Hi, I'd like us to do a benchtop planer and thicknesser. It's for joiners and serious home woodworkers who buy rough timber and have no room for two machines. They want to flatten a face, square an edge, then bring the board to an even thickness, all on one machine. Plan on 4,000 a year. It has to take boards up to 210 mm wide in both jobs, bring them to anything from 6 to 110 mm thick, and take off at least 1.5 mm in a pass. A 2 m board should go through the thicknesser in 20 seconds without being pushed, with knife marks no more than 0.6 mm apart. Edges come out square or bevelled, up to 45 degrees.

It may take up 1.2 m of bench length and weigh 35 kg at most, as two people will lift it on and off the bench. It runs from an ordinary 230 V, 50 Hz, 10 A socket. Most customers have an extractor with a 100 mm hose, some a 63 mm one, and both must fit. People lean on these things, so allow for 250 N on the end of a table. On safety: the knives stay covered beside and above the work for boards up to 80 mm thick, and a hand that comes down on the guard with 100 N must not end up in the knives. Wood must not be thrown back at the user, nobody gets at the knives from below while it runs, and it stays off after a power cut.

We build small workshop machines, so the usual metal and plastics work is fine. Two real limits: we can't balance rotating parts, and we can't get high-speed steel. Assembly is by hand at a bench.

The designer's answer:

**1. Speeds and forces behind the brief**

- A 2 m board in 20 s means at least 6 m/min. With two knives at about 8,300 rpm, marks 0.6 mm apart allow 0.6 × 2 × 8,300 = 10 m/min. I aim at 7.5.
- For 250 N on a table's end I design to 300 N.
- At 1,500 W and 873 rad/s the mean cutting force is at most 1,500 / 873 / 0.0261 m = 66 N. For a thrown board I assume ten times that, about 650 N.

**2. One cutter, with wood over it and under it**

Two cutters side by side would need a second drive and more bench. I use one block: boards are planed over it by hand, right to left, and thicknessed under it, left to right. The knives are 254 mm long. That leaves 250 mm in front of the fence and 244 mm between the thicknessing table's side guides, so a 210 mm board has 17 mm each side for steering.

**3. A light motor and light tables**

An induction motor of this power weighs 12 kg or more and turns too slowly. A series motor weighs 3.3 kg and runs at 15,000 rpm; ribbed-belt pulleys of 20 and 36 mm bring that to 8,300. It draws 1,500 / 230 = 6.5 A, behind a 7 A breaker.

The planing tables are ribbed A380 die castings with 4 mm skins. In iron, the skins and skirts alone would add some 6 kg and use up the mass margin.

**4. Holding knives in a block we can't balance**

The block is 50 mm C45 with two identical halves, its seats ground in one holding. Each knife tries to slide out with 0.070 kg × 873² × 0.011 m = 590 N. Five M6 screws squeeze it under an aluminium bar; at 5 kN each, with up to 43 % taken by the bar's heel and a friction of 0.1, one face alone holds 1.4 kN at rest and about 1.2 kN at speed, when the bar itself pulls outward. The heads of two setting screws also sit in closed windows of the knife. They set its height and stop it leaving if the clamp slackens. Without high-speed steel, the knives are hardened O1.

**5. Depth of cut without closing the gap**

The infeed table sinks on four sleeves in slots that slope at 35°. A travel of 4.2 mm gives 2.4 mm of cut, and the lip stays at least 2.7 mm from the knives. Vertical slots would bring its underside to 1 mm. A screw with a knob at the table's end moves it.

With 300 N at the end, the outer sleeves carry 300 × 461 / 100 = 1,380 N between them. Square to the slope that is 690 / cos 35° = 840 N each, or 42 MPa on a 10 × 2 mm slot edge.

**6. A table that rises level above the motor**

One central screw would need 128 mm of stroke where the motor sits. Four M12 leadscrews at the corners leave that space free, and one chain turns them equally from a plug-on crank. Pins through the driving screw stop the table at both ends, 4.8 and 132.8 mm under the knives.

**7. Feed taken from the cutter**

A second motor would add mass and wiring. Instead a small belt step (20 to 126 mm), a gear pair (13 to 117 teeth) and a chain (7 to 12 teeth) reduce 97 to 1. The 28 mm rubber rollers turn at 86 rpm: 7.5 m/min, with marks 0.45 mm apart.

Two springs pull each roller down. At 12.2 N/mm and 10 to 13 mm of stretch they give 245 to 318 N, and its own weight adds 7 N. With a friction of 0.75 a roller slips at 325 × 0.75 × 14 mm = 3.4 N m, so the nylon gear sees 2 × 3.4 × 7/12 = 4.0 N m, which is what I rate it for. Its lever swings about the pinion's axle, so a spring can keep the chain taut while the teeth stay in mesh.

**8. Stopping thrown wood**

Twenty-two hardened pawls hang across the entry, 8.1 mm apart. Incoming wood swings them aside; wood going back jams them against a deep rib of the outfeed table. The same rib keeps out stock that would need more than 2.2 mm of cut.

**9. Guard, fence and chips**

- The guard is an aluminium bridge on a swinging arm. At its lowest it stands 4 mm over the tables, its end caps 2 mm. If it is forced further down, it lands on them either side of the gap, and its arch stays over the knives.
- The fence is a 684 mm extrusion on two slotted brackets, with stops at square and 45°.
- The hood hangs under the outfeed table on two sliding keys; drawing either one opens an interlock. Turned over, with the fence unscrewed, it covers the knives from above for thicknessing. Its spigot takes a 63 mm hose, and a clamped adaptor a 100 mm one.
- A two-pole no-volt switch keeps the machine off after a power cut.

**10. Making the pieces**

- Side plates, base, lower table and brackets: 2 to 2.5 mm sheet, laser cut and bent, with bend reliefs. The side plates are drawn instead of bent, with a bead that clears the lift chain.
- Top tables, bearing housings, feed pulley, fence carrier and guard holder: die-cast with draft and even walls, then machined only where they fit and on the tables' tops.
- Fence, bridge and clamp bars: extruded, one section each.
- Sprockets, table nuts and roller blocks: sintered, so no undercuts along the pressing direction; the blocks' spring grooves are turned afterwards.
- Hood, cover, gear, switch box and knobs: injection-moulded.
- Shafts, the two small pulleys and leadscrews: turned. Pawls: blanked, case-hardened and left untumbled, to stay sharp.
- Bought: motor, 6201 and 6000 bearings, belts, chains, switches and fasteners.

**11. Assembly at a bench**

1. Build the lower table with its nuts and leadscrews, stand it in the base, and fit sprockets and chain.
2. Screw on the rear plate. Enter the cutter with its bearings, then rollers, pawl shaft, scraper and cross bar.
3. Close with the front plate, which already carries the motor and gear lever. Spigots on the pawl shaft and cross bar set the plates to each other.
4. Hook on the springs, add the feet, and fit and level the top tables.
5. Fit pulleys, belts, gears and feed chain, then the switch box and cover.
6. Add crank, fence, guard and hood.

**12. Check against the brief**

| Target | Verdict |
|---|---|
| 210 mm boards | Met: 250 mm planing, 244 mm thicknessing |
| 6 to 110 mm thick | Met: 4.8 to 132.8 mm |
| 1.5 mm a pass | Settings met: 2.4 mm planing, 2.2 mm thicknessing. Power in wide hardwood to be tested |
| 2 m in 20 s | Met by calculation: 16 to 17 s |
| Marks within 0.6 mm | Met by calculation: 0.45 mm, if both knives are set level |
| Square to 45° | Met, but at 45° the face starts 13 mm above the table, so narrow strips, under 13 / sin 45° = 18 mm, are not guided; the fence needs a facing that reaches down to the table, which isn't in the model yet |
| 1.2 m of bench | Met: 1,039 to 1,042 mm over the depth knob |
| 35 kg | Met by estimate: 28.5 to 30.5 kg |
| 230 V, 10 A | Met: 6.5 A |
| 63 and 100 mm hoses | Both fit; airflow through the 57 mm bore to be tested |
| 250 N on a table's end | Tipping: met by calculation if the centre of mass lies near the middle. Lifted on and off, it often won't be bolted down, and with feet under the frame's own width it would tip at 28.5 × 9.81 × 212 / 293 = 202 N. So they stand 50 mm further out on each side, on wide legs, for 28.5 × 9.81 × 262 / 243 = 301 N; the centre of mass may lie 44 mm off the middle before that falls to 250 N, and where it does lie, with the fence on and off, has still to be worked out. The infeed table's slots take 300 N, at 42 MPa against a yield of at least 140 for DC01. The outfeed table's outer screws carry 690 N each in 7 mm holes, so their grip and bending must be calculated before release; sag to be tested |
| Guard over 80 mm boards | Above: met, 101 mm clear under its end caps. Beside: missed for a narrow board laid flat, where fingers, and beside a thick one the whole hand, fit under the raised guard; a second, low cover must slide in from the front up to the board, and its mounting, which must bear the 100 N too, has to be worked out |
| 100 N on the guard | Met at its lowest, where it lands on the tables with its arch 14 mm over the knives. Higher up it relies on hand-tightened clamps: to be tested. The holder's wing knob alone must hold 100 N × 130 mm = 13 N m when the hand lands on the guard's right edge; if a hand can't tighten it that far, the holder needs toothed faces |
| No throw-back | To be tested |
| No reach from below | Planing: 17 mm stay open on each side of the hood and a finger fits, so a wall on the bearing housings goes round the block's ends, 28 mm to each side of its axis and 33 mm below it, where the knives reach 26.1 mm. That leaves 2 mm beside the hood at the block's ends, to be tested with a probe. To the left of the wall it is still missed: 37.5 - 28 = 9.5 mm stay open up to the left roller's sliding blocks, and a slim finger fits, so the wall must reach out there to within 3 mm of them. Either key can be drawn first, so each has its switch. Still missed if the block, which coasts, turns once the hood can be drawn: then it needs a brake, which has to be worked out. Thicknessing: missed, as a hand fits through the wood's opening; hanging strips, lifted by the wood, must close it at both ends, at the entry in a tunnel that comes off for planing and is long enough to keep the lifted strips out of the pawls and roller. A hand can lift them too, so whether they stop it has to be tested. The low cover, the wall's wider left side, the brake and the strips with their tunnel aren't in the model below yet, and all of them hold up its release |
| Off after a power cut | Met by the switch |

Weak spots, of which the vibration and the hood's fit stay open:

- The block is unbalanced, so vibration must be measured, and a limit set for the difference in weight between its two knives and between its clamp bars.
- O1 dulls sooner than high-speed steel.
- The sleeves' 0.04 mm play lets the infeed table's end rock by up to 0.4 mm.
- The full height range takes 73 turns of the crank.
- The hood's keys are plastic, and its fit on top of the tables has still to be tried.

design.py (build123d, millimetres) builds the pieces and their assembly, and ends with product, the parts list, where each made piece names the folder of its shop programs. Part 1 of 4:

FILE: design.py
"""Benchtop planer and thicknesser, 254 mm wide, set up for planing."""
import math
from functools import cache

from build123d import *

# Frame
SHEET, PLATE_Y, RIM, RIM_R = 2, 145, 20, 6
FACE_Y = PLATE_Y + SHEET
FOOT_H, FOOT_X, FLANGE_Y = 20, 248, 158  # feet far enough out for 300 N on a table's end
PLATE_TOP, PLATE_X, CROWN_X, SHOULDER_Z = 359, 164, 56, 325
LEG = [(277, FOOT_H), (277, 52), (PLATE_X, 149)]
PLATE = LEG + [(PLATE_X, SHOULDER_Z), (CROWN_X, PLATE_TOP)]
SHOULDER_SLOPE = math.degrees(math.atan2(PLATE_TOP - SHOULDER_Z, PLATE_X - CROWN_X))
LEG_WINDOW, LEG_HOLES, LEG_HOLE_D = (250, 42), [(232, 36), (266, 36)], 4
BASE_X, BASE_Z, BASE_LOW, BASE_FLANGE, BASE_FLANGE_TOP = 158, 145, 34, 24, 114
BASE_LIP, LIP_SCREWS = (92, 164), [(-80, 157), (80, 157)]  # turned up, to carry the base's top beside the leadscrews
FLANGE_SCREWS = [(x, z) for x in (-144, 144) for z in (100, 48)]
BASE_SCREWS = FLANGE_SCREWS + LIP_SCREWS
BEAD_X, BEAD_WIDE, BEAD_DEEP, BEAD_SLOPE = 120, 26, 7, 55  # pressed into each side plate, over the lift chain
VENT, VENT_PITCH, VENT_TOP, VENT_STEP, VENT_END = (20, 8), 33, 129, 16.5, 128
HOOK_AT, HOOK_WIRE, HOOK_R, HOOK_RUNS, HOOK_THREAD = (130, 185), 5, 10, (28, 32, 20), 17

# Drive cover
COVER_Y, COVER_WALL, COVER_DRAFT, COVER_DEEP, COVER_BOW = PLATE_Y + RIM + 0.2, 2.5, 3, 65, (76, 84)
COVER = [(161, FOOT_H), (161, 324), (CROWN_X, 358.5)]
UPPER_STUDS, LOWER_STUD, WELL_FLOORS = [(-128, 265), (128, 265)], (0, 37), (59, 76)
GROOVES_Z, SLAT_PITCH, WING_DEEP = (182, 230), 19.5, 12

# Planing tables
TABLE_Z, TABLE_END, HALF, LIP, SKIN, RIB_DEEP, SKIRT, END_WALL, CAST_DRAFT = 360, 505, 127, 16, 4, 16, 4.5, 5.5, 1.5
END_DEEP, SKIRT_DEEP, LIP_SLOTS, LIP_PITCH = 30, 50, 13, 19
LIMITER_X, LIMITER_T = 106, 5  # a deep rib of the outfeed table: it keeps out stock for more than 2.2 mm of cut, and stops the pawls
CROSS_RIBS, LONG_RIBS, RIB = (60, LIMITER_X, 200, 275, 350, 425), (-42, 42), 3.5
TABLE_BOLTS, TABLE_HOLES, BOLT_THREAD = [(44, 346), (144, 317)], (6.2, 7), 14  # the outfeed table is levelled about its inner screws
LEVEL_BAR, LEVEL_ENDS = 14, (-6, 9.8)  # the block on each outer screw, which the levelling screw draws up
SKIRT_HOLES, SKIRT_KNEE, HOOD_SEAT = [(171, 334), (127, 347)], 165, 227
RAMP, RAMP_TRAVEL, RAMP_SLOT, SLIDE_PLAY = 35, 4.2, 10, 0.2  # 2.4 mm of cut, with the lip within 4.6 mm of the knives
SLEEVE, SLEEVE_THROW = (9.96, 2.5, 13, 2), 0.4  # eccentric: turned by their hexagons, they set the infeed table parallel
BAR_X, DEPTH_Z, BAR_SECTION = 97, 332, (25, 16)
DEPTH_POINTER, POINTER_LEAN, DEPTH_ZERO = (93, 353), 10, 85

BLOCK_D, PROUD, SEAT, KNIFE = 50, 1.1, 14, (22, 1.8)
CUT_R = BLOCK_D / 2 + PROUD
CUTTER_Z = TABLE_Z - CUT_R
KNIFE_TIP = math.sqrt(CUT_R ** 2 - SEAT ** 2)
BEVEL, CLAMP_X, CLAMP_FLOOR, GULLET = 40, 5, 19, (21, 3)
CLAMPS, SEAT_THREAD, BAR_HOLES = [-110, -55, 0, 55, 110], 9, (6.6, 11)
SETTERS, SETTER_AT, SETTER_HEAD, SETTER_L = [-82, 82], (11, 9.6), (12, 2.7), 16  # their heads lie in windows of the knife: they move it both ways, and keep it in
SETTER_BORE, SETTER_FLOOR = 12.5, 8
BEARING_FRONT, BEARING_REAR = (12, 32, 10, 18.4), (10, 26, 8, 15.1)  # 6201-2RS and 6000-2RS: bore, outside, width, inner ring
SEAT_FRONT, SEAT_REAR, WAVE_WASHER = (31.99, 10), (26.01, 10), (25.6, 21.4, 0.3, 1.4)  # the front bearing locates the block; the rear one floats against the washer
BLOCK_STEPS, BLOCK_THREAD = [(10.01, 9), (14, 8.6), (BLOCK_D, 2 * HALF), (17, 8), (12.01, 10), (11.99, 34)], 12
HOUSING_H, CREST, LUG_H, LUG_R = 15, (15, 25.4), 7, 26  # the crest shields the knives' ends
APRON = [(8.8, -29.8), (24.8, -13.8), (24.8, 2), (28, 2), (28, -15.1), (10.1, -33)]  # half of the wall that shields them from below
LUGS = [(LUG_R * math.cos(math.radians(a)), LUG_R * math.sin(math.radians(a))) for a in (30, 150, 270)]
DOWEL, DOWEL_HOLE, DOWELS = (4, 8), 4.1, [(-21, -12), (21, -12)]  # they set each housing on its side plate

MOTOR_Z, MOTOR_BOLTS = 75.5, [(x, y) for x in (-28, 28) for y in (-20, 20)]
RIB_PITCH, RIB_DEPTH, RIB_ROOT, RIB_ANGLE = 2.34, 2.3, 0.4, 40  # belt section PJ
MOTOR_D, CUTTER_D, STEP_D, FEED_D = 20, 36, 20, 126
SET_SCREW_Y, BELT_Y, FEED_Y, CHAIN_Y, GEAR_Y = 152, 163, 175, 191, 204
PULLEY_STEPS, PULLEY_BORE = [(17, 3), (26, 8), (CUTTER_D, 14), (STEP_D, 10)], 12
MOTOR_PULLEY_Y, MOTOR_PULLEY_L, MOTOR_SHAFT, DRIVE_RIBS, FEED_RIBS = 148, 22, 10, 5, 3
MODULE, PINION_TEETH, GEAR_TEETH, SHIFT, BACKLASH, GEAR_WIDE = 1.25, 13, 117, 0.4, 0.1, 8  # 7.5 m/min of feed
PINION_AT, GEAR_ANGLE, PINION_HUB, FEED_WIDE, FEED_HUB = (48, 214), 173.2, 20, 12, 17
PINION_FACE, PINION_NECK, PINION_SEAT = 10.5, 13.8, PINION_HUB + 0.06
CENTRES = MODULE * (PINION_TEETH + GEAR_TEETH) / 2 + 0.4  # with room for the nylon to swell
GEAR_AT = (PINION_AT[0] + CENTRES * math.cos(math.radians(GEAR_ANGLE)), PINION_AT[1] + CENTRES * math.sin(math.radians(GEAR_ANGLE)))
PINION_Y, PINION_L, SPROCKET_Y, GEAR_L, BUSH, AXLE_CLIP = 164, 45, CHAIN_Y - 1.5, 21.5, (11, 8, 16), (6, 0.75, 2.8)
# The pinion's axle is an eccentric, which tightens the feed belt. The gear's lever swings about it, so the teeth stay in mesh while a spring keeps the chain taut
AXLE_HEX, AXLE_THROW, AXLE_THREAD, LEVER_T, LEVER_BORES, LEVER_SWING = 27, 2.5, 10.5, 5, (22, 12), (-2.5, 2.6)
LEVER_TAIL, LEVER_TOE, LEVER_STOP, LEVER_SLEEVE = (30, -7), (91, 138), (96, 194.5), (9, LEVER_T + 0.3)  # the first three: radius and angle
PINION_AXLE = [(LEVER_BORES[0] - 0.06, LEVER_T + 0.2), (AXLE_HEX - 1, 10.2), (14, 1.5), (7.94, PINION_L + 3)]
GEAR_AXLE = [(LEVER_BORES[1] - 0.05, LEVER_T - 0.3), (18, 34.4), (12, 3), (7.94, GEAR_L + 5)]
FEED_CHAIN, LIFT_CHAIN = (12.7, 7.75, 3.3, 9.9, 36), (8, 5, 3, 7.1, 136)  # 081 and 05B: pitch, roller, inner width, plate height, links
DRIVE_TEETH, ROLLER_TEETH, LIFT_TEETH = 7, 12, 8

ROLLER_X, ROLLER_Z, ROLLER_D, ROLLER_CORE, ROLLER_WIDE, ROLLER_LIFT, SLIDER = 50, 321, 28, 16, 244, 3, 20
ROLLER_STEPS, ROLLER_REAR, ROLLER_FLAT = [(11.9, 21), (ROLLER_CORE, 274), (11.9, 45), (9.95, 10)], 158, 3.5
POST_Z, SLIDER_BOSS, SLIDER_GROOVE, LINK_T, LINK_EYE, LINK_TAIL, LINK_RIM = 243, (17, 15), (16, 1.6), 1.2, 2.8, 7.2, 3
ANCHOR, HANGER = (5.3, 9), (SLIDER_BOSS[0] + 0.3, 13.5)  # the links that a spring hooks into: bore, and from there to the eye
SPRING_D, SPRING_WIRE, SPRING_FREE, SPRING_COILS, HOOK_SEAT = 12, 2, 44, 13, 0.4  # 250 to 325 N on each roller
SPRING_Y, SPRING_Z = FACE_Y + 6.3, POST_Z + ANCHOR[1] + HOOK_SEAT
HANGER_Z = ROLLER_Z - (HANGER[0] - SLIDER_GROOVE[0]) / 2
SPRING_L = HANGER_Z - HANGER[1] - HOOK_SEAT - SPRING_Z
PAWL_AT, PAWLS, PAWL_PITCH, PAWL_T, PAWL_BORE, PAWL_HUB, PAWL_SWING, SPACER_L = (-90, 336.8), 22, 11.1, 3, 16.3, 12.7, (0, 48.6), 8
PAWL_TEETH, TOOTH_DEEP = [(28.4, -6), (29.4, 2), (30.45, 10)], 2.4  # reach, and angle from plumb: at any cut, one lands on the wood at 18 degrees or less
PAWL_STEPS, PAWL_CLIP = [(7.95, 3), (10, 22.8), (16, 244.2), (10, 22.8), (7.95, 3)], (12, 23, 1.3)
PAWL_ROW = (PAWLS - 1) * PAWL_PITCH + PAWL_T + 0.2  # between the clips
BAR_STEPS = [(7.95, 3), (11, 29.8), (BAR_SECTION[1], 230), (11, 29.8), (7.95, 3)]
REGISTER_D, REGISTERS = 8, [PAWL_AT, (BAR_X, DEPTH_Z)]  # reamed for the spigots of pawl shaft and cross bar, which set one side plate to the other
SCRAPER_AT, SCRAPER_TAB = (32, 317), 12

BED_Z, BED_SKIRT, BED_EAR, BED_UP, BED_DOWN = 178, 26, (137, 143), 125, 3
BED_RIB = (20, 22, 244)  # an angle under each roller
SIDE_GUIDE, SIDE_GUIDE_T = (3, 18, 192), 1.5  # height over the table, depth and length: they keep the wood under the rollers
LEAD_X, LEAD_Y, LEAD_PITCH, LEAD_FOOT, LIFT_CHAIN_Z, IDLER_X = 115, 136, 1.75, 123, 136.5, 84
LEAD_STEPS = [(6, 12.5), (7.9, 11.1), (12, 162)]
DRIVE_LEAD_STEPS = LEAD_STEPS[:2] + [(12, 150.4), (9.95, 66)]
LEAD_FLAT, LEAD_FLAT_TOP, GUIDE_BORE, PIN_D = 3, 142.8, 10.2, 3
NUT_Z, NUT_H, NUT_SCREWS = 154, 20, [(11, 5), (11, 15)]
STOP_PINS = [NUT_Z - BED_DOWN - PIN_D / 2, NUT_Z + NUT_H + BED_UP + PIN_D / 2]  # in the driving leadscrew, so that the frame takes no thrust
GUIDE_Z = NUT_Z + NUT_H + BED_UP + 5
HEIGHT_POINTER = (134, 164)
CRANK_Z, CRANK_STEPS, CRANK_SOCKET, CRANK_SLOT, CRANK_R, CRANK_WIDE, CRANK_T = 342, [(16, 62), (10.04, 8)], (10, 23), (3.3, 6), 44, 24, 8
DRIVE_PIN = CRANK_Z + CRANK_SLOT[1] - PIN_D / 2  # the crank is plugged on over it
KNOB_D, KNOB_HEAD, KNOB_NECK, GRIP, DEPTH_KNOB = 50, 24, 22, (15, 9.7), (5, 18.2)  # the last two: neck and seat
DEPTH_FROM, DEPTH_STEPS, DEPTH_THREAD, DEPTH_CLIP, DEPTH_GROOVE, DEPTH_FLAT = 74, [(10, 430.7), (7.9, 18), (6, 10.5)], 48, 425.8, (8, 1.05), 3

# Fence
FENCE_X, FENCE_L, FENCE_H, FENCE_T, FENCE_Y, FENCE_Z, FENCE_TILT = -53, 684, 129, 16, 123, 361, (0, 45)
FENCE = [(0, 0), (3, 0), (FENCE_T, 34), (FENCE_T, FENCE_H), (0, FENCE_H)]
T_SLOTS, FENCE_VOID, FENCE_CAP = (48, 72), (12, 46.5), 3
CAP_SCREW, CAP_PILOT, CAP_HOLE = (3.6, T_SLOTS[1]), (2.3, 9), 3.1
PIVOT_Y, PIVOT_Z, LOCK_R, LOCK_ANGLE, CARRIER_X, CHEEK, BRACKET_T, BRACKET_FOOT = 137, 367, 62, 12, 40, 6, 2.5, 14
LOCK_Y, LOCK_Z = LOCK_R * math.cos(math.radians(LOCK_ANGLE)), LOCK_R * math.sin(math.radians(LOCK_ANGLE))
CARRIER_AT, CARRIER_SCREWS, CARRIER_SCREW_Y, CARRIER_FLOOR, CARRIER_END = -112, (-15, 15), 152, 4, 84
PAD, PAD_T = (48, 161), 10  # on the outfeed table, under the carrier: its width and its reach
STOP_AT, STOP_BOSS, STOP_TAB, STOP_TRIM = (-26, 72), 8, (12, -14), 1.5  # a screw in the carrier meets a bracket's tab at 90 degrees
SECTOR_WIDE, FENCE_TICK = 26, 5

# Bridge guard
ARM_PIVOT, ARM_ANGLE, ARM_SWING, TUBE, TUBE_WALL, ARM_TAIL, ARM_L = (-366, 340), 17, (-9, 11), 25, 1.5, 15, 310  # from 4 mm over the table to clear of the crank
PIVOT_BOSS, CLAMP_BOSS, ARM_CLAMP, ARM_HOLE = 6, 3, (-256, 326), 6.4
PIVOT_SLEEVE, INDEX_SLEEVE, SLEEVE_WALL = (9, TUBE + 0.3), (8, TUBE - TUBE_WALL), 1.2  # keep the screws from crushing the tube
ARM_Y = -HALF - PIVOT_BOSS - TUBE / 2
INDEX_SCREWS, INDEX_T, HOLDER_SCREW, HOLDER_BOLT, HOLDER_WIDE = (84, 104), 3, 278, 299, 21.6
HOLDER_SWING, HOLDER_SLOT, HOLDER_PROUD = (-ARM_SWING[1], -ARM_SWING[0]), ([(-2, 0), (2, 0)], 6), 4.2  # it turns on its bolt to keep the bridge level; its screw stops it at the lowest
HOLDER_Y, WING_HUB = ARM_Y + (TUBE - HOLDER_WIDE) / 2 - TUBE_WALL, 14  # the wing knob's hub passes the tube's wall and squeezes it against the other
TANG = [(16, 5.8), (13, 8.2), (0, 10.2), (-27, 5.2), (-27, -6), (0, -10.2), (13.6, -7.8)]  # about the bolt
TANG_CORE = [(-7, 4), (-23.5, 0.4), (-23.5, -3), (-7, -5)]
BRIDGE_Z, BRIDGE_L, BRIDGE_KNOB_X, CAP_END, CAP_DEEP = 410, 297, -12, 2.5, 8
BRIDGE = [(50, 0), (50, 5), (18, 17), (-18, 17), (-50, 5), (-50, 0), (-46, 0), (-46, 3.8), (-17.5, 14.5), (17.5, 14.5), (46, 3.8), (46, 0)]
BRIDGE_CAP = BRIDGE[:6] + [(-44, 0), (-18, 7), (18, 7), (44, 0)]
BRIDGE_GAP = 2
BRIDGE_FAR = FENCE_Y - BRIDGE_GAP - CAP_END

# Chip hood; turned over onto the tables, it takes the same slots and covers the knives for thicknessing
HOOD_Z, HOOD_DEEP, HOOD_WALL, LID_END, MOUTH_DROP, LID_T = 307.6, 51, 2.5, -116, 6, 2
HOOD, HOOD_TIP = [(62, HALF + 1), (-238, HALF + 1), (-294, 44)], -19.3
PORT_AT, PORT_ANGLE, SPIGOT_D, SPIGOT_FROM, SPIGOT_TO, PORT_D, ADAPTOR_L = (-455, 237.5), 12.5, 63, 122, 250, 100, 152
KEY_X, KEY_Z, KEY_W, KEY_T, KEY_TIP, KEY_TRAVEL, KEY_PIN, EAR_Y, EAR_END = -203, 334.5, 40, 4, 106, 23, 145, 133, 150
TONGUE_X, TONGUE_Y, TONGUE_T, TONGUE_GAP = (4.5, 16.5), (21.5, 39), 1.6, 1  # a springy tongue in each key
TONGUE_RIDGE = [(21.5, 0.8), (21.5, 1.6), (23.1, 3), (23.5, 3), (25.8, 0.8)]  # it snaps out at either end of the key's tunnel, and holds with about 11 N
ADAPTOR_SCREW, ADAPTOR_LUG = (41, 144), 10.4

# Electrics
BOX_AT, BOX, BOX_WALL, BOX_TABS, BOX_GLAND = (-90, 80), (98, 80, 91), 2.2, [(-144, 74), (-70, 33)], (-114, 20)
BOX_Y = FACE_Y + BOX[2]
SWITCH_AT, SWITCH_SCREWS, BREAKER_AT = (-101, 82), (-22, 22), (-55, 83)
GLANDS, CORD_GLAND, EARTH_AT, CAPACITOR_AT, GROMMET_AT = [(-112, 60), (-68, 60)], (100, 60), (-122, 108), (-62, 108), (BOX_GLAND[0], 320)
INTERLOCK_SCREWS, INTERLOCK_Y, INTERLOCK_TOP, INTERLOCK_H = (-164, -138), -109, 343.5, 18  # the plunger at mid-height, so that the rear switch fits upside down

PITCHES = {4: 0.7, 5: 0.8, 6: 1, 8: 1.25, 10: 1.5, 12: LEAD_PITCH}
END_THREAD, NUT_THREAD = 10, 9  # depths in the rollers' ends and in the table nuts
UP = (Align.CENTER, Align.CENTER, Align.MIN)
DOWN = (Align.CENTER, Align.CENTER, Align.MAX)


# ---- Places and outlines that several pieces share

def front(x, y, z):
    """On the drive side, y from the middle, the piece's z pointing outward."""
    return Location((x, -y, z), (90, 0, 0))


def rear(x, y, z):
    return Location((x, y, z), (-90, 0, 180))


SIDES = (front, rear)
FLIP = Rot(0, 180, 0)


def polar(r, angle, centre=(0, 0)):
    return (centre[0] + r * math.cos(math.radians(angle)), centre[1] + r * math.sin(math.radians(angle)))


def both(points):
    """The right half of an outline, and its mirror image."""
    return points + [(-x, y) for x, y in reversed(points)]


def outline(points, radius=0, inset=0):
    """A polygon with rounded corners, drawn in by inset."""
    clockwise = sum(a[0] * b[1] - a[1] * b[0] for a, b in zip(points, points[1:] + points[:1])) < 0
    with BuildSketch() as shape:
        Polygon(*(points[::-1] if clockwise else points), align=None)
        if inset:
            offset(amount=-inset, kind=Kind.INTERSECTION)
        if radius:
            fillet(shape.vertices(), radius)
    return shape.sketch


def stepped(steps, edge=0.5):
    """The (radius, z) corners of a shaft, from its (diameter, length) steps; both ends are chamfered."""
    points, z = [], 0
    for d, length in steps:
        points += [(d / 2, z), (d / 2, z + length)]
        z += length
    first, last = points[0][0], points[-1][0]
    return [(first - edge, 0), (first, edge), *points[1:-1], (last, z - edge), (last - edge, z)]


def length_of(steps):
    return sum(length for _, length in steps)


def revolved(points, hollow=False):
    with BuildPart() as body:
        with BuildSketch(Plane.XZ):
            add(outline(points if hollow else [(0, points[0][1]), *points, (0, points[-1][1])]))
        revolve(axis=Axis.Z)
    return body.part


def pilot_depth(d, depth):
    return depth + 3 * PITCHES[d]


def tapped(d, depth):
    """A blind thread down from z = 0, with the tap drill's run-on."""
    r, low = (d - PITCHES[d]) / 2, -pilot_depth(d, depth)
    return revolved([(d / 2, 0), (d / 2, -depth), (r, -depth), (r, low)])


def reamed(d, depth):
    """A blind reamed hole down from z = 0, with the drill's run-on."""
    r = d / 2 - 0.1
    return revolved([(0, 0), (d / 2, 0), (d / 2, -depth), (r, -depth), (r, -depth - 1), (0, -depth - 1 - 0.6 * r)], hollow=True)


def flat(height, start, end):
    """What a flat at that height takes off the +y side of a shaft."""
    return Solid.make_box(30, 10, end - start, Plane((-15, height, start)))


def d_bore(d, height):
    with BuildSketch() as bore:
        Circle(d / 2)
        with Locations((0, height + d / 2)):
            Rectangle(d, d, mode=Mode.SUBTRACT)
    return bore.sketch


def arc_slot(radius, start, end, width):
    with BuildSketch() as slot:
        SlotArc(Edge.make_three_point_arc(polar(radius, start), polar(radius, (start + end) / 2), polar(radius, end)), width)
    return slot.sketch


def oblong(a, b, width):
    """A slot or an arm from the point a to the point b."""
    with BuildSketch() as shape:
        SlotCenterPoint(((a[0] + b[0]) / 2, (a[1] + b[1]) / 2), b, width)
    return shape.sketch


def ring(outside, bore, height):
    return revolved([(bore / 2, 0), (outside / 2, 0), (outside / 2, height), (bore / 2, height)], hollow=True)


def folded(points, t, width):
    """A strip t thick along the middle line points, bent to an inside radius of t; z runs across it."""
    with BuildPart() as strip:
        with BuildSketch():
            with BuildLine():
                middle = FilletPolyline(*points, radius=1.5 * t, mode=Mode.PRIVATE).wire()
                left, right = (middle.offset_2d(t / 2, side=side, closed=False) for side in (Side.LEFT, Side.RIGHT))
                add([left, right])
                for end in (0, 1):
                    Line(*[edge.vertices().sort_by_distance(middle @ end)[0] for edge in (left, right)])
            make_face()
        extrude(amount=width, dir=(0, 0, 1))
    return strip.part

# ---- Frame

def plate_outline(inset=0):
    return outline(both(PLATE), 12 - inset, inset)


def plate_tray(inset=0, height=RIM):
    with BuildPart() as tray:
        with BuildSketch(Plane.XY.offset(inset)):
            add(plate_outline(inset))
        extrude(amount=height - inset)
        fillet(tray.edges().group_by(Axis.Z)[0], RIM_R - inset)
        with BuildSketch(Plane.XY.offset(inset)):
            with Locations((0, LIFT_CHAIN_Z)):
                SlotCenterToCenter(2 * BEAD_X, BEAD_WIDE + 2 * inset * math.tan(math.radians(BEAD_SLOPE / 2)))
        extrude(amount=BEAD_DEEP, taper=90 - BEAD_SLOPE, mode=Mode.SUBTRACT)
        fillet(tray.faces().sort_by(Axis.Z)[0].inner_wires()[0].edges(), 2 * SHEET - inset)
        fillet(tray.faces().filter_by(Plane.XY).sort_by(Axis.Z)[1].edges(), SHEET + inset)
    return tray.part

def plate_cuts(drive):
    """What is cut in a side plate's blank: round holes (x, z, d), windows (x, z, w, h) and the motor's slots."""
    holes = [(x, z, 5.5) for x, z in FLANGE_SCREWS] + [(x, CUTTER_Z + z, 5.5) for x, z in LUGS]
    holes += [(x, POST_Z, 5.5) for x in (-ROLLER_X, ROLLER_X)]
    windows = [(x, ROLLER_Z + ROLLER_LIFT / 2, SLIDER + 0.3, SLIDER + ROLLER_LIFT) for x in (-ROLLER_X, ROLLER_X)]
    windows += [(x, z, 22, 20) for x, z in both([LEG_WINDOW])] + [(*SCRAPER_AT, SHEET + 0.6, SCRAPER_TAB + 0.6)]
    if drive:
        holes += [(0, CUTTER_Z, 26), (0, MOTOR_Z, 24), (*GROMMET_AT, 10)] + [(*at, 16.2) for at in GLANDS]
        holes += [(*at, 5.5) for at in UPPER_STUDS + BOX_TABS + [LOWER_STUD, LEVER_POST]] + [(LEAD_X - x, GUIDE_Z + z, 5.5) for x, z in NUT_SCREWS]
        holes += [(*EARTH_AT, 4.5), (*CAPACITOR_AT, 4.5), (*AXLE_SCREW, 8.4), (*STOP_SCREW, 6.4)]
    else:
        holes += [(0, CUTTER_Z, 20), (*CORD_GLAND, 16.2)] + [(x, z, 5.5) for x, z in both([HOOK_AT])]
    with BuildSketch() as cuts:
        for x, z, d in holes:
            with Locations((x, z)):
                Circle(d / 2)
        for x, z, w, h in windows:
            with Locations((x, z)):
                RectangleRounded(w, h, min(1, w / 4))
        if drive:
            add([oblong((x, MOTOR_Z + z - 3), (x, MOTOR_Z + z + 3), 5.5) for x, z in MOTOR_BOLTS])  # to tighten the drive belt
        else:
            mirror(cuts.sketch, Plane.YZ, mode=Mode.REPLACE)
    return cuts.sketch


def shoulder_place(x):
    """On top of the sloping rim above the point x, z pointing out of it."""
    z = PLATE_TOP - (abs(x) - CROWN_X) * math.tan(math.radians(SHOULDER_SLOPE))
    return Location((x, 0, z), (0, math.copysign(SHOULDER_SLOPE, x), 0))


JACK_OVER = Pos(-TABLE_BOLTS[1][0], 0, TABLE_BOLTS[1][1]) * Rot(0, -SHOULDER_SLOPE, 0)  # the levelling screw's axis, from the bolt under it
JACK_RISE = (shoulder_place(-TABLE_BOLTS[1][0]).position.Z - TABLE_BOLTS[1][1]) * math.cos(math.radians(SHOULDER_SLOPE))
JACK_Y = FACE_Y + 1.6 + LEVEL_BAR / 2
AXLE_SCREW, STOP_SCREW, TAIL_AT = (PINION_AT[0] + AXLE_THROW, PINION_AT[1]), polar(*LEVER_STOP, PINION_AT), polar(*LEVER_TAIL, PINION_AT)
LEVER_POST = (TAIL_AT[0], TAIL_AT[1] + SPRING_L + 2 * (SPRING_Z - POST_Z))
SLOT_ENDS = [((RAMP_SLOT - SLEEVE[0]) / 2, 0), (RAMP_TRAVEL - (RAMP_SLOT - SLEEVE[0]) / 2, 0)]


def on_ramp(side, x, y, z):
    """The middle of the sleeve on a screw of the infeed table, x pointing down the ramp."""
    return side(x, y, z) * Rot(0, 0, -RAMP if side is front else 180 + RAMP) * Pos(SLEEVE_THROW, 0)


def ramp_slots(drive):
    side = front if drive else rear
    return [side(0, 0, 0).inverse() * on_ramp(side, x, 0, z) for x, z in TABLE_BOLTS]


def registers(drive):
    return [(x if drive else -x, z) for x, z in REGISTERS]


def pierced_holes(drive):
    """(place, d) of the holes in a side plate's rim and beside its bends, in the plate's coordinates."""
    sign, side = (-1, front) if drive else (1, rear)
    holes = [(JACK_OVER * Pos(0, sign * JACK_Y, JACK_RISE), 5.5)] + [(Pos(x, sign * FLANGE_Y, FOOT_H) * FLIP, 6.6) for x in (-FOOT_X, FOOT_X)]
    near = [(-x, z, d) for (x, z), d in zip(TABLE_BOLTS, TABLE_HOLES)] + [(*at, 5.5) for at in LIP_SCREWS] + [(*at, LEG_HOLE_D) for at in both(LEG_HOLES)]
    return [(side(0, PLATE_Y, 0).inverse() * place, d) for place, d in holes + [(side(x, PLATE_Y, z), d) for x, z, d in near]]


def make_side_plate(drive):
    with BuildPart() as plate:
        add(plate_tray())
        add(plate_tray(SHEET, RIM + 1), mode=Mode.SUBTRACT)
        with BuildSketch():
            add(plate_cuts(drive))
            with Locations(*[(x, CUTTER_Z + z) for x, z in DOWELS]):
                Circle(DOWEL_HOLE / 2)
            with Locations(*registers(drive)):
                Circle(REGISTER_D / 2)
            with Locations(*ramp_slots(drive)):
                add(oblong(*SLOT_ENDS, RAMP_SLOT))
        extrude(amount=SHEET, dir=(0, 0, 1), mode=Mode.SUBTRACT)
        for place, d in pierced_holes(drive):
            with Locations(place):
                Cylinder(d / 2, 3 * SHEET, mode=Mode.SUBTRACT)
    return plate.part


def make_base():
    x, y, top = BASE_X - SHEET / 2, PLATE_Y - SHEET / 2, BASE_Z - SHEET / 2
    straight = PLATE_Y - 2 * SHEET
    with BuildPart() as base:
        add(Plane.XZ.offset(-PLATE_Y) * folded([(-x, BASE_LOW), (-x, top), (x, top), (x, BASE_LOW)], SHEET, 2 * PLATE_Y))
        with Locations(*[(sx * BASE_X, sy * PLATE_Y, BASE_LOW) for sx in (-1, 1) for sy in (-1, 1)]):
            Box(4 * SHEET, 2 * (PLATE_Y - straight), 2 * (BASE_FLANGE_TOP + SHEET - BASE_LOW), mode=Mode.SUBTRACT)
            with Locations((0, 0, BASE_FLANGE_TOP + SHEET / 2 - BASE_LOW)):
                Box(4 * SHEET, 5 * SHEET, SHEET, mode=Mode.SUBTRACT)  # bend reliefs
        for sx in (-1, 1):
            tip = sx * (BASE_X - BASE_FLANGE)
            with Locations((0, 0, BASE_LOW)):
                add(folded([(tip, -y), (sx * x, -y), (sx * x, y), (tip, y)], SHEET, BASE_FLANGE_TOP - BASE_LOW))
        with Locations((0, -PLATE_Y, top), (0, PLATE_Y, top)):
            Box(2 * BASE_LIP[0] + 3 * SHEET, 5 * SHEET, 2 * SHEET, mode=Mode.SUBTRACT)
        add(Plane.YZ.offset(-BASE_LIP[0]) * folded([(-y, BASE_LIP[1]), (-y, top), (y, top), (y, BASE_LIP[1])], SHEET, 2 * BASE_LIP[0]))
        with BuildSketch(Plane.YZ):
            for row in range(6):
                with Locations((0, VENT_TOP - row * VENT_STEP)):
                    with GridLocations(VENT_PITCH, 1, 8 if row in (2, 3) else 7, 1):
                        SlotOverall(*VENT)
                    if row not in (2, 3):
                        with GridLocations(2 * VENT_END, 1, 2, 1):
                            SlotOverall(12, VENT[1])  # shorter, clear of the bends
        extrude(amount=BASE_X, both=True, mode=Mode.SUBTRACT)
        with BuildSketch(Plane.XZ):
            with Locations(*BASE_SCREWS):
                Circle(2.9)
        extrude(amount=PLATE_Y, both=True, mode=Mode.SUBTRACT)
        with Locations(front(BOX_TABS[0][0], PLATE_Y, BOX_TABS[0][1])):
            Cylinder(2.9, SHEET, align=DOWN, mode=Mode.SUBTRACT)
        with BuildSketch(Plane.XY.offset(BASE_Z)):
            with GridLocations(2 * LEAD_X, 2 * LEAD_Y, 2, 2):
                Circle(4.1)
            with Locations((IDLER_X, 0)):
                SlotCenterToCenter(16, 6.2)
        extrude(amount=-SHEET, mode=Mode.SUBTRACT)
    return base.part


def make_cord_hook():
    out, along, back = HOOK_RUNS
    with BuildPart() as hook:
        with BuildLine(Plane.XZ):
            Line((0, 0), (0, out))
            JernArc((0, out), (0, 1), HOOK_R, -90)
            Line((HOOK_R, out + HOOK_R), (HOOK_R + along, out + HOOK_R))
            JernArc((HOOK_R + along, out + HOOK_R), (1, 0), HOOK_R, 180)
            Line((HOOK_R + along, out + 3 * HOOK_R), (HOOK_R + along - back, out + 3 * HOOK_R))
        with BuildSketch():
            Circle(HOOK_WIRE / 2)
        sweep()
    return hook.part


# ---- Drive cover: x across, y up, z outward from the side plate's rim

def bow(inset):
    """The curved lower front, as a solid behind it."""
    edge, middle = (z - inset for z in COVER_BOW)
    with BuildPart() as body:
        with BuildSketch(Plane.XZ):
            with BuildLine():
                ThreePointArc((-165, edge - 1), (0, middle), (165, edge - 1))
                Polyline((165, edge - 1), (165, -5), (-165, -5), (-165, edge - 1))
            make_face()
        extrude(amount=-200)
    return body.part


def arched(half, low, side, crown):
    with BuildSketch() as shape:
        with BuildLine():
            ThreePointArc((half, side), (0, crown), (-half, side))
            Polyline((-half, side), (-half, low), (half, low), (half, side))
        make_face()
    return shape.sketch


def cover_hull(w):
    with BuildPart() as hull:
        with BuildSketch():
            add(outline(both(COVER), 9 - w, w))
        extrude(amount=COVER_BOW[1] + 6, taper=COVER_DRAFT)
    return hull.part


def slats(w, top, floor, halves):
    """Three louvres that lean out at their upper edges; halves: half their width at the top and at the bottom."""
    with BuildPart() as louvres:
        with BuildSketch(Plane.YZ):
            teeth = [p for k in range(3) for p in ((top - k * SLAT_PITCH - 2, floor + 2.8 - w), (top - (k + 1) * SLAT_PITCH, floor + 0.4 - w))]
            add(outline([(top, floor - 3 - w), (top, floor - w), *teeth, (top - 3 * SLAT_PITCH - 1, floor - 3 - w)]))
        extrude(amount=50, both=True)
        with BuildSketch(Plane.XY.offset(floor - 4 - w)):
            add(outline(both([(halves[1] - w, top - 3 * SLAT_PITCH - 2), (halves[0] - w, top + 1)])))
        extrude(amount=8, taper=10, mode=Mode.INTERSECT)
    return louvres.part


@cache
def cover_body(w):
    """The cover as a solid, w inside its outer skin."""
    face = COVER_DEEP - w
    with BuildPart() as apron:
        with BuildSketch(Plane.XY.offset(COVER_DEEP - 8)):
            add(arched(170, 5, 158 - 1.3 * w, 172 - 1.3 * w))
        with BuildSketch(Plane.XY.offset(COVER_BOW[1] + 4)):
            add(arched(170, 5, 133 - 1.3 * w, 145 - 1.3 * w))
        loft(ruled=True)
        add(bow(w), mode=Mode.INTERSECT)
    with BuildPart() as lower_panel:
        with BuildSketch(Plane.XY.offset(COVER_DEEP)) as panel:
            add(arched(139 + w, 41 - w, 129 + w, 137 + w))
            fillet(panel.vertices(), 6 + w)
        extrude(amount=25, taper=-2)
        add(bow(w + 1.5), mode=Mode.SUBTRACT)
    with BuildPart() as grooves:
        with BuildSketch(Plane.XY.offset(8 - w)):
            with Locations(*[(x, z) for x in (-144, 144) for z in GROOVES_Z]):
                RectangleRounded(80 + 2 * w, 20 + 2 * w, 6 + w)
        extrude(amount=COVER_DEEP, taper=-1.5)
        with BuildPart(mode=Mode.SUBTRACT) as under:
            add(cover_hull(w + 1.5))
            split(bisect_by=Plane.XY.offset(face - 1.5), keep=Keep.BOTTOM)
            fillet(under.edges().group_by(Axis.Z)[-1], 4.5 - w)
    with BuildPart() as body:
        add(cover_hull(w))
        split(bisect_by=Plane.XY.offset(face), keep=Keep.BOTTOM)
        fillet(body.edges().group_by(Axis.Z)[-1], 5 - w)
        with BuildPart() as relief:
            with BuildSketch(Plane.XY.offset(face - 7)):
                add(outline(both([(96 - w, 130), (96 - w, 372)])))
            extrude(amount=9, taper=40)  # wide low band
            with BuildSketch(Plane.XY.offset(face - 7)):
                with BuildLine():
                    ThreePointArc((68 - w, 130), (77 - w, 255), (57 - w, 372))
                    Polyline((68 - w, 130), (0, 130))
                    Polyline((57 - w, 372), (0, 372))
                    mirror(about=Plane.YZ)
                make_face()
            extrude(amount=13, taper=20)  # barrel-shaped frame
            with BuildSketch(Plane.XY.offset(face + 3)):
                with Locations((0, 211)):
                    RectangleRounded(95 + 2 * w, 200 + 2 * w, 9 + w)
            extrude(amount=4, taper=-25, mode=Mode.SUBTRACT)
            add(apron.part)
            add(cover_hull(w), mode=Mode.INTERSECT)
        add([lower_panel.part, grooves.part], mode=Mode.SUBTRACT)
        add([slats(w, 236, COVER_DEEP + 3, (45, 45)), slats(w, 125, COVER_BOW[1] - 1.5, (45, 25))])
        with BuildSketch():
            add(arched(34 - w, 350, TABLE_Z - 4.5 - w, TABLE_Z - w))
        extrude(amount=38 - w, taper=1)  # hump over the cutter pulley
        with BuildSketch():
            add(outline(both([(LEG[0][0], FOOT_H + 0.5), *LEG[1:]]), 12 - w, w))
        extrude(amount=WING_DEEP - w, taper=COVER_DRAFT + 1)  # wings over the legs
        for side in (-1, 1):
            with BuildSketch(Plane.XY.offset(WING_DEEP - 1.5 - w)):
                for points in ([(166, 64), (250, 64), (225, 86), (166, 86)], [(166, 100), (208, 100), (186, 119), (166, 119)]):
                    add(outline([(side * x, y) for x, y in points], 2.5 + w, -w))
            extrude(amount=3, taper=-15, mode=Mode.SUBTRACT)
        for places, floor in zip((UPPER_STUDS, [LOWER_STUD]), WELL_FLOORS):
            with Locations(*[(x, z, floor - w) for x, z in places]):
                Cone(7 + w, 8.5 + w, 12, align=UP, mode=Mode.SUBTRACT)
    return body.part


def make_cover():
    with BuildPart() as cover:
        add(cover_body(0))
        add(cover_body(COVER_WALL), mode=Mode.SUBTRACT)
        with BuildSketch(Plane.XY.offset(WELL_FLOORS[0] - 4)):
            with Locations(*UPPER_STUDS, LOWER_STUD):
                Circle(2.75)
            with Locations(SWITCH_AT):
                Rectangle(56, 74)
            with Locations(BREAKER_AT):
                Circle(11)
        extrude(amount=35, mode=Mode.SUBTRACT)
        with BuildSketch(Plane.XY.offset(WING_DEEP - 5)):
            with Locations(*both([(231, 34)])):
                Rectangle(19, 15)  # for the bench bolts
            with Locations(*both([(265, 32)])):
                Circle(2.5)
        extrude(amount=6, mode=Mode.SUBTRACT)
        with BuildSketch(Plane.XZ.offset(-FOOT_H + 1)):
            with GridLocations(12, 1, 5, 1), Locations((50, 0)):
                add(outline(both([(3, -1), (2, 45)])))
        extrude(amount=-8, mode=Mode.SUBTRACT)  # air slots in the underside
    return cover.part


def stud_steps(floor):
    return [(5, 8), (8, COVER_Y - FACE_Y + floor - COVER_WALL), (5, 7.5)]


def make_stud(floor):
    return revolved(stepped(stud_steps(floor)))


# ---- Planing tables: x outward from the cutter's axis, the top at z = 0

def skirt(x, z, side, out=0):
    """On the outside of a table's skirt, z pointing outward."""
    return (rear if side > 0 else front)(x, HALF + out, z - TABLE_Z)


def table_threads(infeed):
    """(place, d, depth, through) of a table's threads."""
    reach = PLATE_Y - HALF - infeed * SLIDE_PLAY
    threads = [(skirt(x, z, side, reach), 6, BOLT_THREAD, reach + SKIRT) for x, z in TABLE_BOLTS for side in (-1, 1)]
    if infeed:
        return threads + [(skirt(*DEPTH_POINTER, -1), 4, SKIRT, SKIRT)]
    threads += [(skirt(-x, z, 1, boss), 6, boss + SKIRT, boss + SKIRT) for (x, z), boss in ((ARM_PIVOT, PIVOT_BOSS), (ARM_CLAMP, CLAMP_BOSS))]
    return threads + [(Pos(-x, y, INTERLOCK_TOP - TABLE_Z) * FLIP, 4, 8, 0) for y in (-INTERLOCK_Y, INTERLOCK_Y) for x in INTERLOCK_SCREWS]


def skirt_cores(infeed, side):
    """What is cored in one skirt: the bosses, and in the outfeed table the key's slot and the spare holes."""
    with BuildPart() as cores:
        for place, d, _, through in table_threads(infeed):
            if through > SKIRT and place.position.Y * side > 0:
                with Locations(place):
                    Cone(2.25 - through / 35, 2.25, through, align=DOWN)
        if not infeed:
            with BuildSketch(skirt(-KEY_X, KEY_Z + 0.5, side, -SKIRT)):
                Rectangle(KEY_W + 0.6, KEY_T + 1)
            extrude(amount=SKIRT, taper=-3)
            with Locations(*[skirt(x, z, side) for x, z in SKIRT_HOLES[:2 if side > 0 else 1]]):
                Cone(3.2, 3.6, SKIRT + 0.5, align=DOWN)
    return list(cores.solids())


DEPTH_HOLE = (Location((TABLE_END, 0, DEPTH_Z - TABLE_Z), (0, 90, 0)), 10.3)
PAD_THREADS = [Pos(x - CARRIER_AT, -CARRIER_SCREW_Y) for x in CARRIER_SCREWS]


@cache
def table_casting(infeed):
    lean = math.tan(math.radians(CAST_DRAFT))
    rise = (SKIRT_DEEP - END_DEEP) / (TABLE_END - SKIRT_KNEE)
    knee = [(SKIRT_KNEE, -SKIRT_DEEP)] if infeed else [(HOOD_SEAT + 1, (HOOD_SEAT - SKIRT_KNEE) * rise - SKIRT_DEEP), (HOOD_SEAT, -SKIRT_DEEP)]  # the hood's seat, behind its ears
    profile = [(LIP, 0), (TABLE_END, 0), (TABLE_END - END_DEEP * lean, -END_DEEP), *knee, (130, -SKIRT_DEEP), (122, -30), (110, -30), (105, -17),
               (82, -17), (78, -24), (36, -24), (29, -14), (LIP, -1.5)]  # cut back over the shafts
    ends = [0, *CROSS_RIBS, TABLE_END - END_WALL + RIB / 2]
    inside = HALF - SKIRT
    with BuildPart() as table:
        with BuildSketch(Plane.XZ):
            add(outline(profile))
        extrude(amount=HALF, both=True)
        fillet([e for e in table.edges() if e.center().X > TABLE_END - 1 and abs(e.center().Y) > HALF - 1], 4)
        with BuildSketch(Plane.XY.offset(-RIB_DEEP)):
            with Locations(((TABLE_END - END_WALL) / 2, 0)):
                RectangleRounded(TABLE_END - END_WALL + 0.8, 2 * inside + 0.8, 4)
        extrude(amount=-SKIRT_DEEP, taper=-CAST_DRAFT, mode=Mode.SUBTRACT)
        for k, (a, b) in enumerate(zip(ends, ends[1:])):  # cells between the ribs
            rows = [-inside - RIB / 2, *(LONG_RIBS if k > 1 else []), inside + RIB / 2]
            with BuildPart(mode=Mode.SUBTRACT) as cells:
                with BuildSketch(Plane.XY.offset(-SKIN)):
                    for c, d in zip(rows, rows[1:]):
                        with Locations(((a + b) / 2, (c + d) / 2)):
                            RectangleRounded(b - a - RIB, d - c - RIB, 4)
                extrude(amount=SKIN - RIB_DEEP, taper=-CAST_DRAFT)
                fillet(cells.edges().group_by(Axis.Z)[-1], 1.5)
        with BuildSketch(Plane.XY.offset(-SKIN)):
            with Locations((LIP, 0)), GridLocations(1, LIP_PITCH, 1, LIP_SLOTS):
                SlotOverall(18, 5)  # slots that quiet the lip
        extrude(amount=SKIN, taper=3, mode=Mode.SUBTRACT)
        for place, d, depth, through in table_threads(infeed):
            height = abs(place.position.Y) - HALF if through else -place.position.Z - SKIN + 1
            if height > 0:
                with Locations(place):
                    Cone(d + 0.9, d + 0.5, height, align=DOWN)
        if infeed:
            with BuildSketch(Plane.XY.offset(-RIB_DEEP)):
                with Locations((TABLE_END - END_WALL / 2, 0)):
                    Rectangle(END_WALL - 2 * RIB_DEEP * lean, 30)
            extrude(amount=-23, taper=CAST_DRAFT)  # lug for the depth screw
        else:
            with BuildSketch(Plane.XY.offset(-SKIN)):
                with Locations((LIMITER_X, 0)):
                    Rectangle(LIMITER_T, 2 * inside + 2)
            extrude(amount=SKIN - SKIRT_DEEP, taper=CAST_DRAFT)
            for y, draft in ((HALF, 0), (PAD[1], 1)):
                with BuildSketch(Plane.XZ.offset(y)):
                    with Locations((-CARRIER_AT, 0)):
                        Rectangle(PAD[0] - 2 * draft, PAD_T - draft, align=(Align.CENTER, Align.MAX))
            loft(ruled=True)
            with BuildSketch():
                with Locations((-CARRIER_AT, -(HALF + PAD[1] - 4) / 2)):
                    RectangleRounded(PAD[0] - 9, PAD[1] - HALF - 5, 3)
                with Locations(*PAD_THREADS):
                    Circle(6.2, mode=Mode.SUBTRACT)
            extrude(amount=-PAD_T / 2, taper=3, mode=Mode.SUBTRACT)
            with Locations(*PAD_THREADS):
                Cone(2, 2.3, PAD_T - 2, align=DOWN, mode=Mode.SUBTRACT)
        add(skirt_cores(infeed, -1) + skirt_cores(infeed, 1), mode=Mode.SUBTRACT)
    return table.part

def make_table(infeed):
    with BuildPart() as table:
        add(table_casting(infeed))
        for place, d, depth, through in table_threads(infeed):
            with Locations(place):
                if through:
                    Cylinder(d / 2, depth, align=DOWN, mode=Mode.SUBTRACT)
                    Cylinder((d - PITCHES[d]) / 2, through, align=DOWN, mode=Mode.SUBTRACT)
                else:
                    add(tapped(d, depth), mode=Mode.SUBTRACT)
        if infeed:
            with Locations(DEPTH_HOLE[0]):
                Cylinder(DEPTH_HOLE[1] / 2, 2 * END_WALL, mode=Mode.SUBTRACT)
        else:
            with Locations(*PAD_THREADS):
                Cylinder(3, PAD_T, align=DOWN, mode=Mode.SUBTRACT)
    return table.part


def make_slide_sleeve(stock=0.0):
    d, length, flats, thick = SLEEVE
    with BuildPart() as sleeve:
        with BuildSketch(Plane.XY.offset(length)):
            RegularPolygon(flats / 2, 6, major_radius=False)
        extrude(amount=thick)
        Cylinder(d / 2 + stock, length, align=UP)
        with Locations((-SLEEVE_THROW, 0)):
            Cylinder(3.05, length + thick, align=UP, mode=Mode.SUBTRACT)
    return sleeve.part


def make_levelling_block():
    """The table screw passes along y, the levelling screw comes down z."""
    low, high = LEVEL_ENDS
    with BuildPart() as block:
        with Locations((0, 0, low)):
            Box(LEVEL_BAR, LEVEL_BAR, high - low, align=UP)
        Cylinder(3.05, LEVEL_BAR, rotation=(90, 0, 0), mode=Mode.SUBTRACT)
        Cylinder(2.5, high, align=UP, mode=Mode.SUBTRACT)
    return block.part

def make_cross_bar():
    middle = length_of(BAR_STEPS) / 2
    with BuildPart() as bar:
        add(revolved(stepped(BAR_STEPS)))
        with Locations((0, 0, middle)):
            Box(*BAR_SECTION, BAR_STEPS[2][1])
            Cylinder(5, BAR_SECTION[0], rotation=(0, 90, 0), mode=Mode.SUBTRACT)
    return bar.part


def make_depth_screw():
    with BuildPart() as screw:
        add(revolved(stepped(DEPTH_STEPS)))
        with Locations((0, 0, DEPTH_CLIP - DEPTH_GROOVE[1])):
            add(ring(12, *DEPTH_GROOVE), mode=Mode.SUBTRACT)
        add(flat(DEPTH_FLAT, DEPTH_STEPS[0][1], length_of(DEPTH_STEPS[:2])), mode=Mode.SUBTRACT)
    return screw.part


def make_knob(neck, seat, keyed):
    """The fluted knob: loose on the crank, keyed on the depth screw."""
    top = neck + KNOB_HEAD
    with BuildPart() as knob:
        with BuildSketch(Plane.XY.offset(neck)):
            Circle(KNOB_D / 2)
            with PolarLocations(KNOB_D / 2 + 2.5, 12, 15):
                Circle(4, mode=Mode.SUBTRACT)
        extrude(amount=KNOB_HEAD, taper=1)
        with Locations((0, 0, neck)):
            Cone(KNOB_D / 2 - 3.7, KNOB_D / 2 - 4.1, KNOB_HEAD - 2.5, align=UP, mode=Mode.SUBTRACT)
        Cone(KNOB_NECK / 2 - 0.6, KNOB_NECK / 2, top - 1, align=UP)
        add(revolved([(8.2, 2.5), (8.7, top)]), mode=Mode.SUBTRACT)
        Cone(6.6, 6.3, seat, align=UP)
        with BuildSketch():
            add(d_bore(8, DEPTH_FLAT + 0.05)) if keyed else Circle(4.1)
        extrude(amount=seat, taper=-0.55, mode=Mode.SUBTRACT)
    return knob.part


def make_pointer(path):
    """A pointer of 1 mm strip along the path; its first leg lies on y = 0 and has the screw's hole."""
    tip, before = Vector(*path[-1]), Vector(*path[-2])
    with BuildPart() as pointer:
        with Locations((0, 0, -4.5)):
            add(folded(path, 1, 9))
        with BuildSketch(Plane(tip, x_dir=(before - tip).normalized(), z_dir=(before - tip).cross(Vector(0, 0, 1)))):
            for side in (-1, 1):
                add(outline([(0, side * 0.6), (10, side * 4.5), (0, side * 4.5)]))
        extrude(amount=1, both=True, mode=Mode.SUBTRACT)
        Cylinder(2.25, 3, rotation=(90, 0, 0), mode=Mode.SUBTRACT)
    return pointer.part


DEPTH_POINTER_PATH = [(5, -0.5), (DEPTH_ZERO - DEPTH_POINTER[0], -0.5), (DEPTH_ZERO - DEPTH_POINTER[0], -26)]
HEIGHT_POINTER_PATH = [(5, -0.5), (-8.5, -0.5), (-8.5, -8), (-22, -8)]
SCALE_T, SCALE_W, HEIGHT_TICKS = 0.8, 11, (27, 5)  # a tick each 5 mm
DEPTH_TICKS = (5, 0.5 / math.sin(math.radians(RAMP)) * math.cos(math.radians(RAMP - SHOULDER_SLOPE)))  # a tick each 0.5 mm of cut


def scale_ticks(count, step):
    return [(k * step, 7 if k % 2 == 0 else 4) for k in range(count)]


def make_scale(count, step):
    with BuildPart() as strip:
        with BuildSketch():
            with Locations(((count - 1) * step / 2, SCALE_W / 2)):
                RectangleRounded((count - 1) * step + 8, SCALE_W, 1)
        extrude(amount=SCALE_T)
        for x, length in scale_ticks(count, step):
            with Locations((x, 1 + length / 2, SCALE_T)):
                Box(0.2, length, 0.6, mode=Mode.SUBTRACT)
    return strip.part


# ---- Cutter block: z along the shaft from its middle, toward the drive

BLOCK_FROM = -HALF - length_of(BLOCK_STEPS[:2])
BLOCK_END = BLOCK_FROM + length_of(BLOCK_STEPS)
BLOCK_FLAT = (5, SET_SCREW_Y - 4, BLOCK_END)


def on_seat(x, y, z):
    return Location((x, y, z), (-90, 0, 0))


def setter_place(x, z):
    return Location((x, SETTER_AT[1], z), (0, 90, 0))


def make_cutter_block():
    with BuildPart() as block:
        with Locations((0, 0, BLOCK_FROM)):
            add(revolved(stepped(BLOCK_STEPS)))
        for turn in (Rot(0, 0, 0), Rot(0, 0, 180)):
            with Locations(turn * Pos(0, SEAT + 10, 0)):
                Box(BLOCK_D, 20, 2 * HALF, mode=Mode.SUBTRACT)
            with Locations(turn * Pos(GULLET[0], SEAT - 0.5, 0)):
                Cylinder(GULLET[1], 2 * HALF, mode=Mode.SUBTRACT)  # chip room under the edge
            with Locations(*[turn * on_seat(CLAMP_X, SEAT, z) for z in CLAMPS]):
                add(tapped(6, SEAT_THREAD), mode=Mode.SUBTRACT)
            with Locations(*[turn * setter_place(SETTER_FLOOR, z) for z in SETTERS]):
                add(tapped(5, SETTER_L), mode=Mode.SUBTRACT)
                Cylinder(SETTER_BORE / 2, BLOCK_D / 2, align=UP, mode=Mode.SUBTRACT)
        with Locations((0, 0, BLOCK_END)):
            add(tapped(6, BLOCK_THREAD), mode=Mode.SUBTRACT)
        add(flat(*BLOCK_FLAT), mode=Mode.SUBTRACT)
    return block.part


def make_knife():
    """The edge lies along y at x = 0."""
    wide, thick = KNIFE
    with BuildPart() as knife:
        with BuildSketch(Plane.XZ):
            add(outline([(-wide, 0), (0, 0), (-thick / math.tan(math.radians(BEVEL)), thick), (-wide, thick)]))
        extrude(amount=HALF, both=True)
        with BuildSketch():
            with Locations(*[(CLAMP_X - KNIFE_TIP - 4, y) for y in CLAMPS]):
                SlotCenterToCenter(10, 6.6)
            with Locations(*[(SETTER_AT[0] + SETTER_HEAD[1] / 2 - KNIFE_TIP, y) for y in SETTERS]):
                RectangleRounded(SETTER_HEAD[1] + 0.2, 10.5, 0.8)
        extrude(amount=thick, mode=Mode.SUBTRACT)
    return knife.part


def clamp_bar_section():
    r, under = BLOCK_D / 2, SEAT + KNIFE[1]
    a, b = math.degrees(math.asin((under + 1.2) / r)), 180 - math.degrees(math.asin((SEAT + 1.5) / r))
    back = [polar(r, a + (b - a) * k / 24) for k in range(25)]
    return back + [(back[-1][0], SEAT), (-13, SEAT), (-12.5, under), (back[0][0], under)]


def make_clamp_bar():
    points = clamp_bar_section()
    with BuildPart() as bar:
        with BuildSketch():
            with BuildLine():
                ThreePointArc(points[0], points[12], points[24])
                Polyline(*points[24:], points[0])
            make_face()
        extrude(amount=HALF, both=True)
        with Locations(*[on_seat(CLAMP_X, CLAMP_FLOOR, z) for z in CLAMPS]):
            Cylinder(BAR_HOLES[0] / 2, 20, mode=Mode.SUBTRACT)
            Cylinder(BAR_HOLES[1] / 2, 10, align=UP, mode=Mode.SUBTRACT)
    return bar.part


def crest_core(seat):
    with BuildPart() as core:
        with BuildSketch():
            add(outline(both([(CREST[0], 4), CREST]), 1.5, 2.8))
            Circle(seat[0] / 2 + 4, mode=Mode.SUBTRACT)
        extrude(amount=HOUSING_H, taper=1)
    return core.part


def housing_casting(seat, stock=0.0):
    r, wide = seat[0] / 2, seat[1]
    with BuildPart() as housing:
        Cone(r + 4.4, r + 4, HOUSING_H, align=UP)
        with BuildSketch():
            for lug in LUGS + DOWELS:
                SlotCenterPoint((0.8 * lug[0], 0.8 * lug[1]), lug, 12 if lug in LUGS else 10)
        extrude(amount=LUG_H, taper=2)
        with BuildSketch():
            add(outline(both(APRON), 1))
        extrude(amount=HOUSING_H, taper=1)
        with BuildSketch():
            add(outline(both([(CREST[0], 4), CREST]), 2))
        extrude(amount=HOUSING_H, taper=CAST_DRAFT)
        add(crest_core(seat), mode=Mode.SUBTRACT)
        add(revolved([(r - stock, 0), (r - 2 * stock, wide - stock), (r - 2.7, wide - stock), (r - 3, HOUSING_H)]), mode=Mode.SUBTRACT)
    return housing.part


def make_housing(seat):
    with BuildPart() as housing:
        add(housing_casting(seat))
        with Locations(*LUGS):
            Cylinder(2.5, LUG_H, align=UP, mode=Mode.SUBTRACT)
        with Locations(*DOWELS):
            Cylinder(DOWEL[0] / 2, LUG_H, align=UP, mode=Mode.SUBTRACT)
    return housing.part


# ---- Drives

def rib_places(middle, count):
    return [middle + (k - (count - 1) / 2) * RIB_PITCH for k in range(count)]


def belt_grooves(d, middle, count):
    r, half = d / 2, RIB_ROOT / 2 + (RIB_DEPTH + 0.2) * math.tan(math.radians(RIB_ANGLE / 2))
    return [revolved([(r + 0.2, z - half), (r + 0.2, z + half), (r - RIB_DEPTH, z + RIB_ROOT / 2), (r - RIB_DEPTH, z - RIB_ROOT / 2)], hollow=True) for z in rib_places(middle, count)]


def make_cutter_pulley():
    with BuildPart() as pulley:
        add(revolved(stepped(PULLEY_STEPS)))
        add(belt_grooves(CUTTER_D, BELT_Y - PLATE_Y, DRIVE_RIBS) + belt_grooves(STEP_D, FEED_Y - PLATE_Y, FEED_RIBS), mode=Mode.SUBTRACT)
        Cylinder(PULLEY_BORE / 2, length_of(PULLEY_STEPS), align=UP, mode=Mode.SUBTRACT)
        with Locations(on_seat(0, 0, SET_SCREW_Y - PLATE_Y)):
            Cylinder(2.5, 15, align=UP, mode=Mode.SUBTRACT)
    return pulley.part


def make_motor_pulley():
    with BuildPart() as pulley:
        add(revolved(stepped([(MOTOR_D, MOTOR_PULLEY_L)])))
        add(belt_grooves(MOTOR_D, BELT_Y - MOTOR_PULLEY_Y, DRIVE_RIBS), mode=Mode.SUBTRACT)
        Cylinder(MOTOR_SHAFT / 2, MOTOR_PULLEY_L, align=UP, mode=Mode.SUBTRACT)
        with Locations(on_seat(0, 0, SET_SCREW_Y - MOTOR_PULLEY_Y)):
            Cylinder(2.5, 15, align=UP, mode=Mode.SUBTRACT)
    return pulley.part
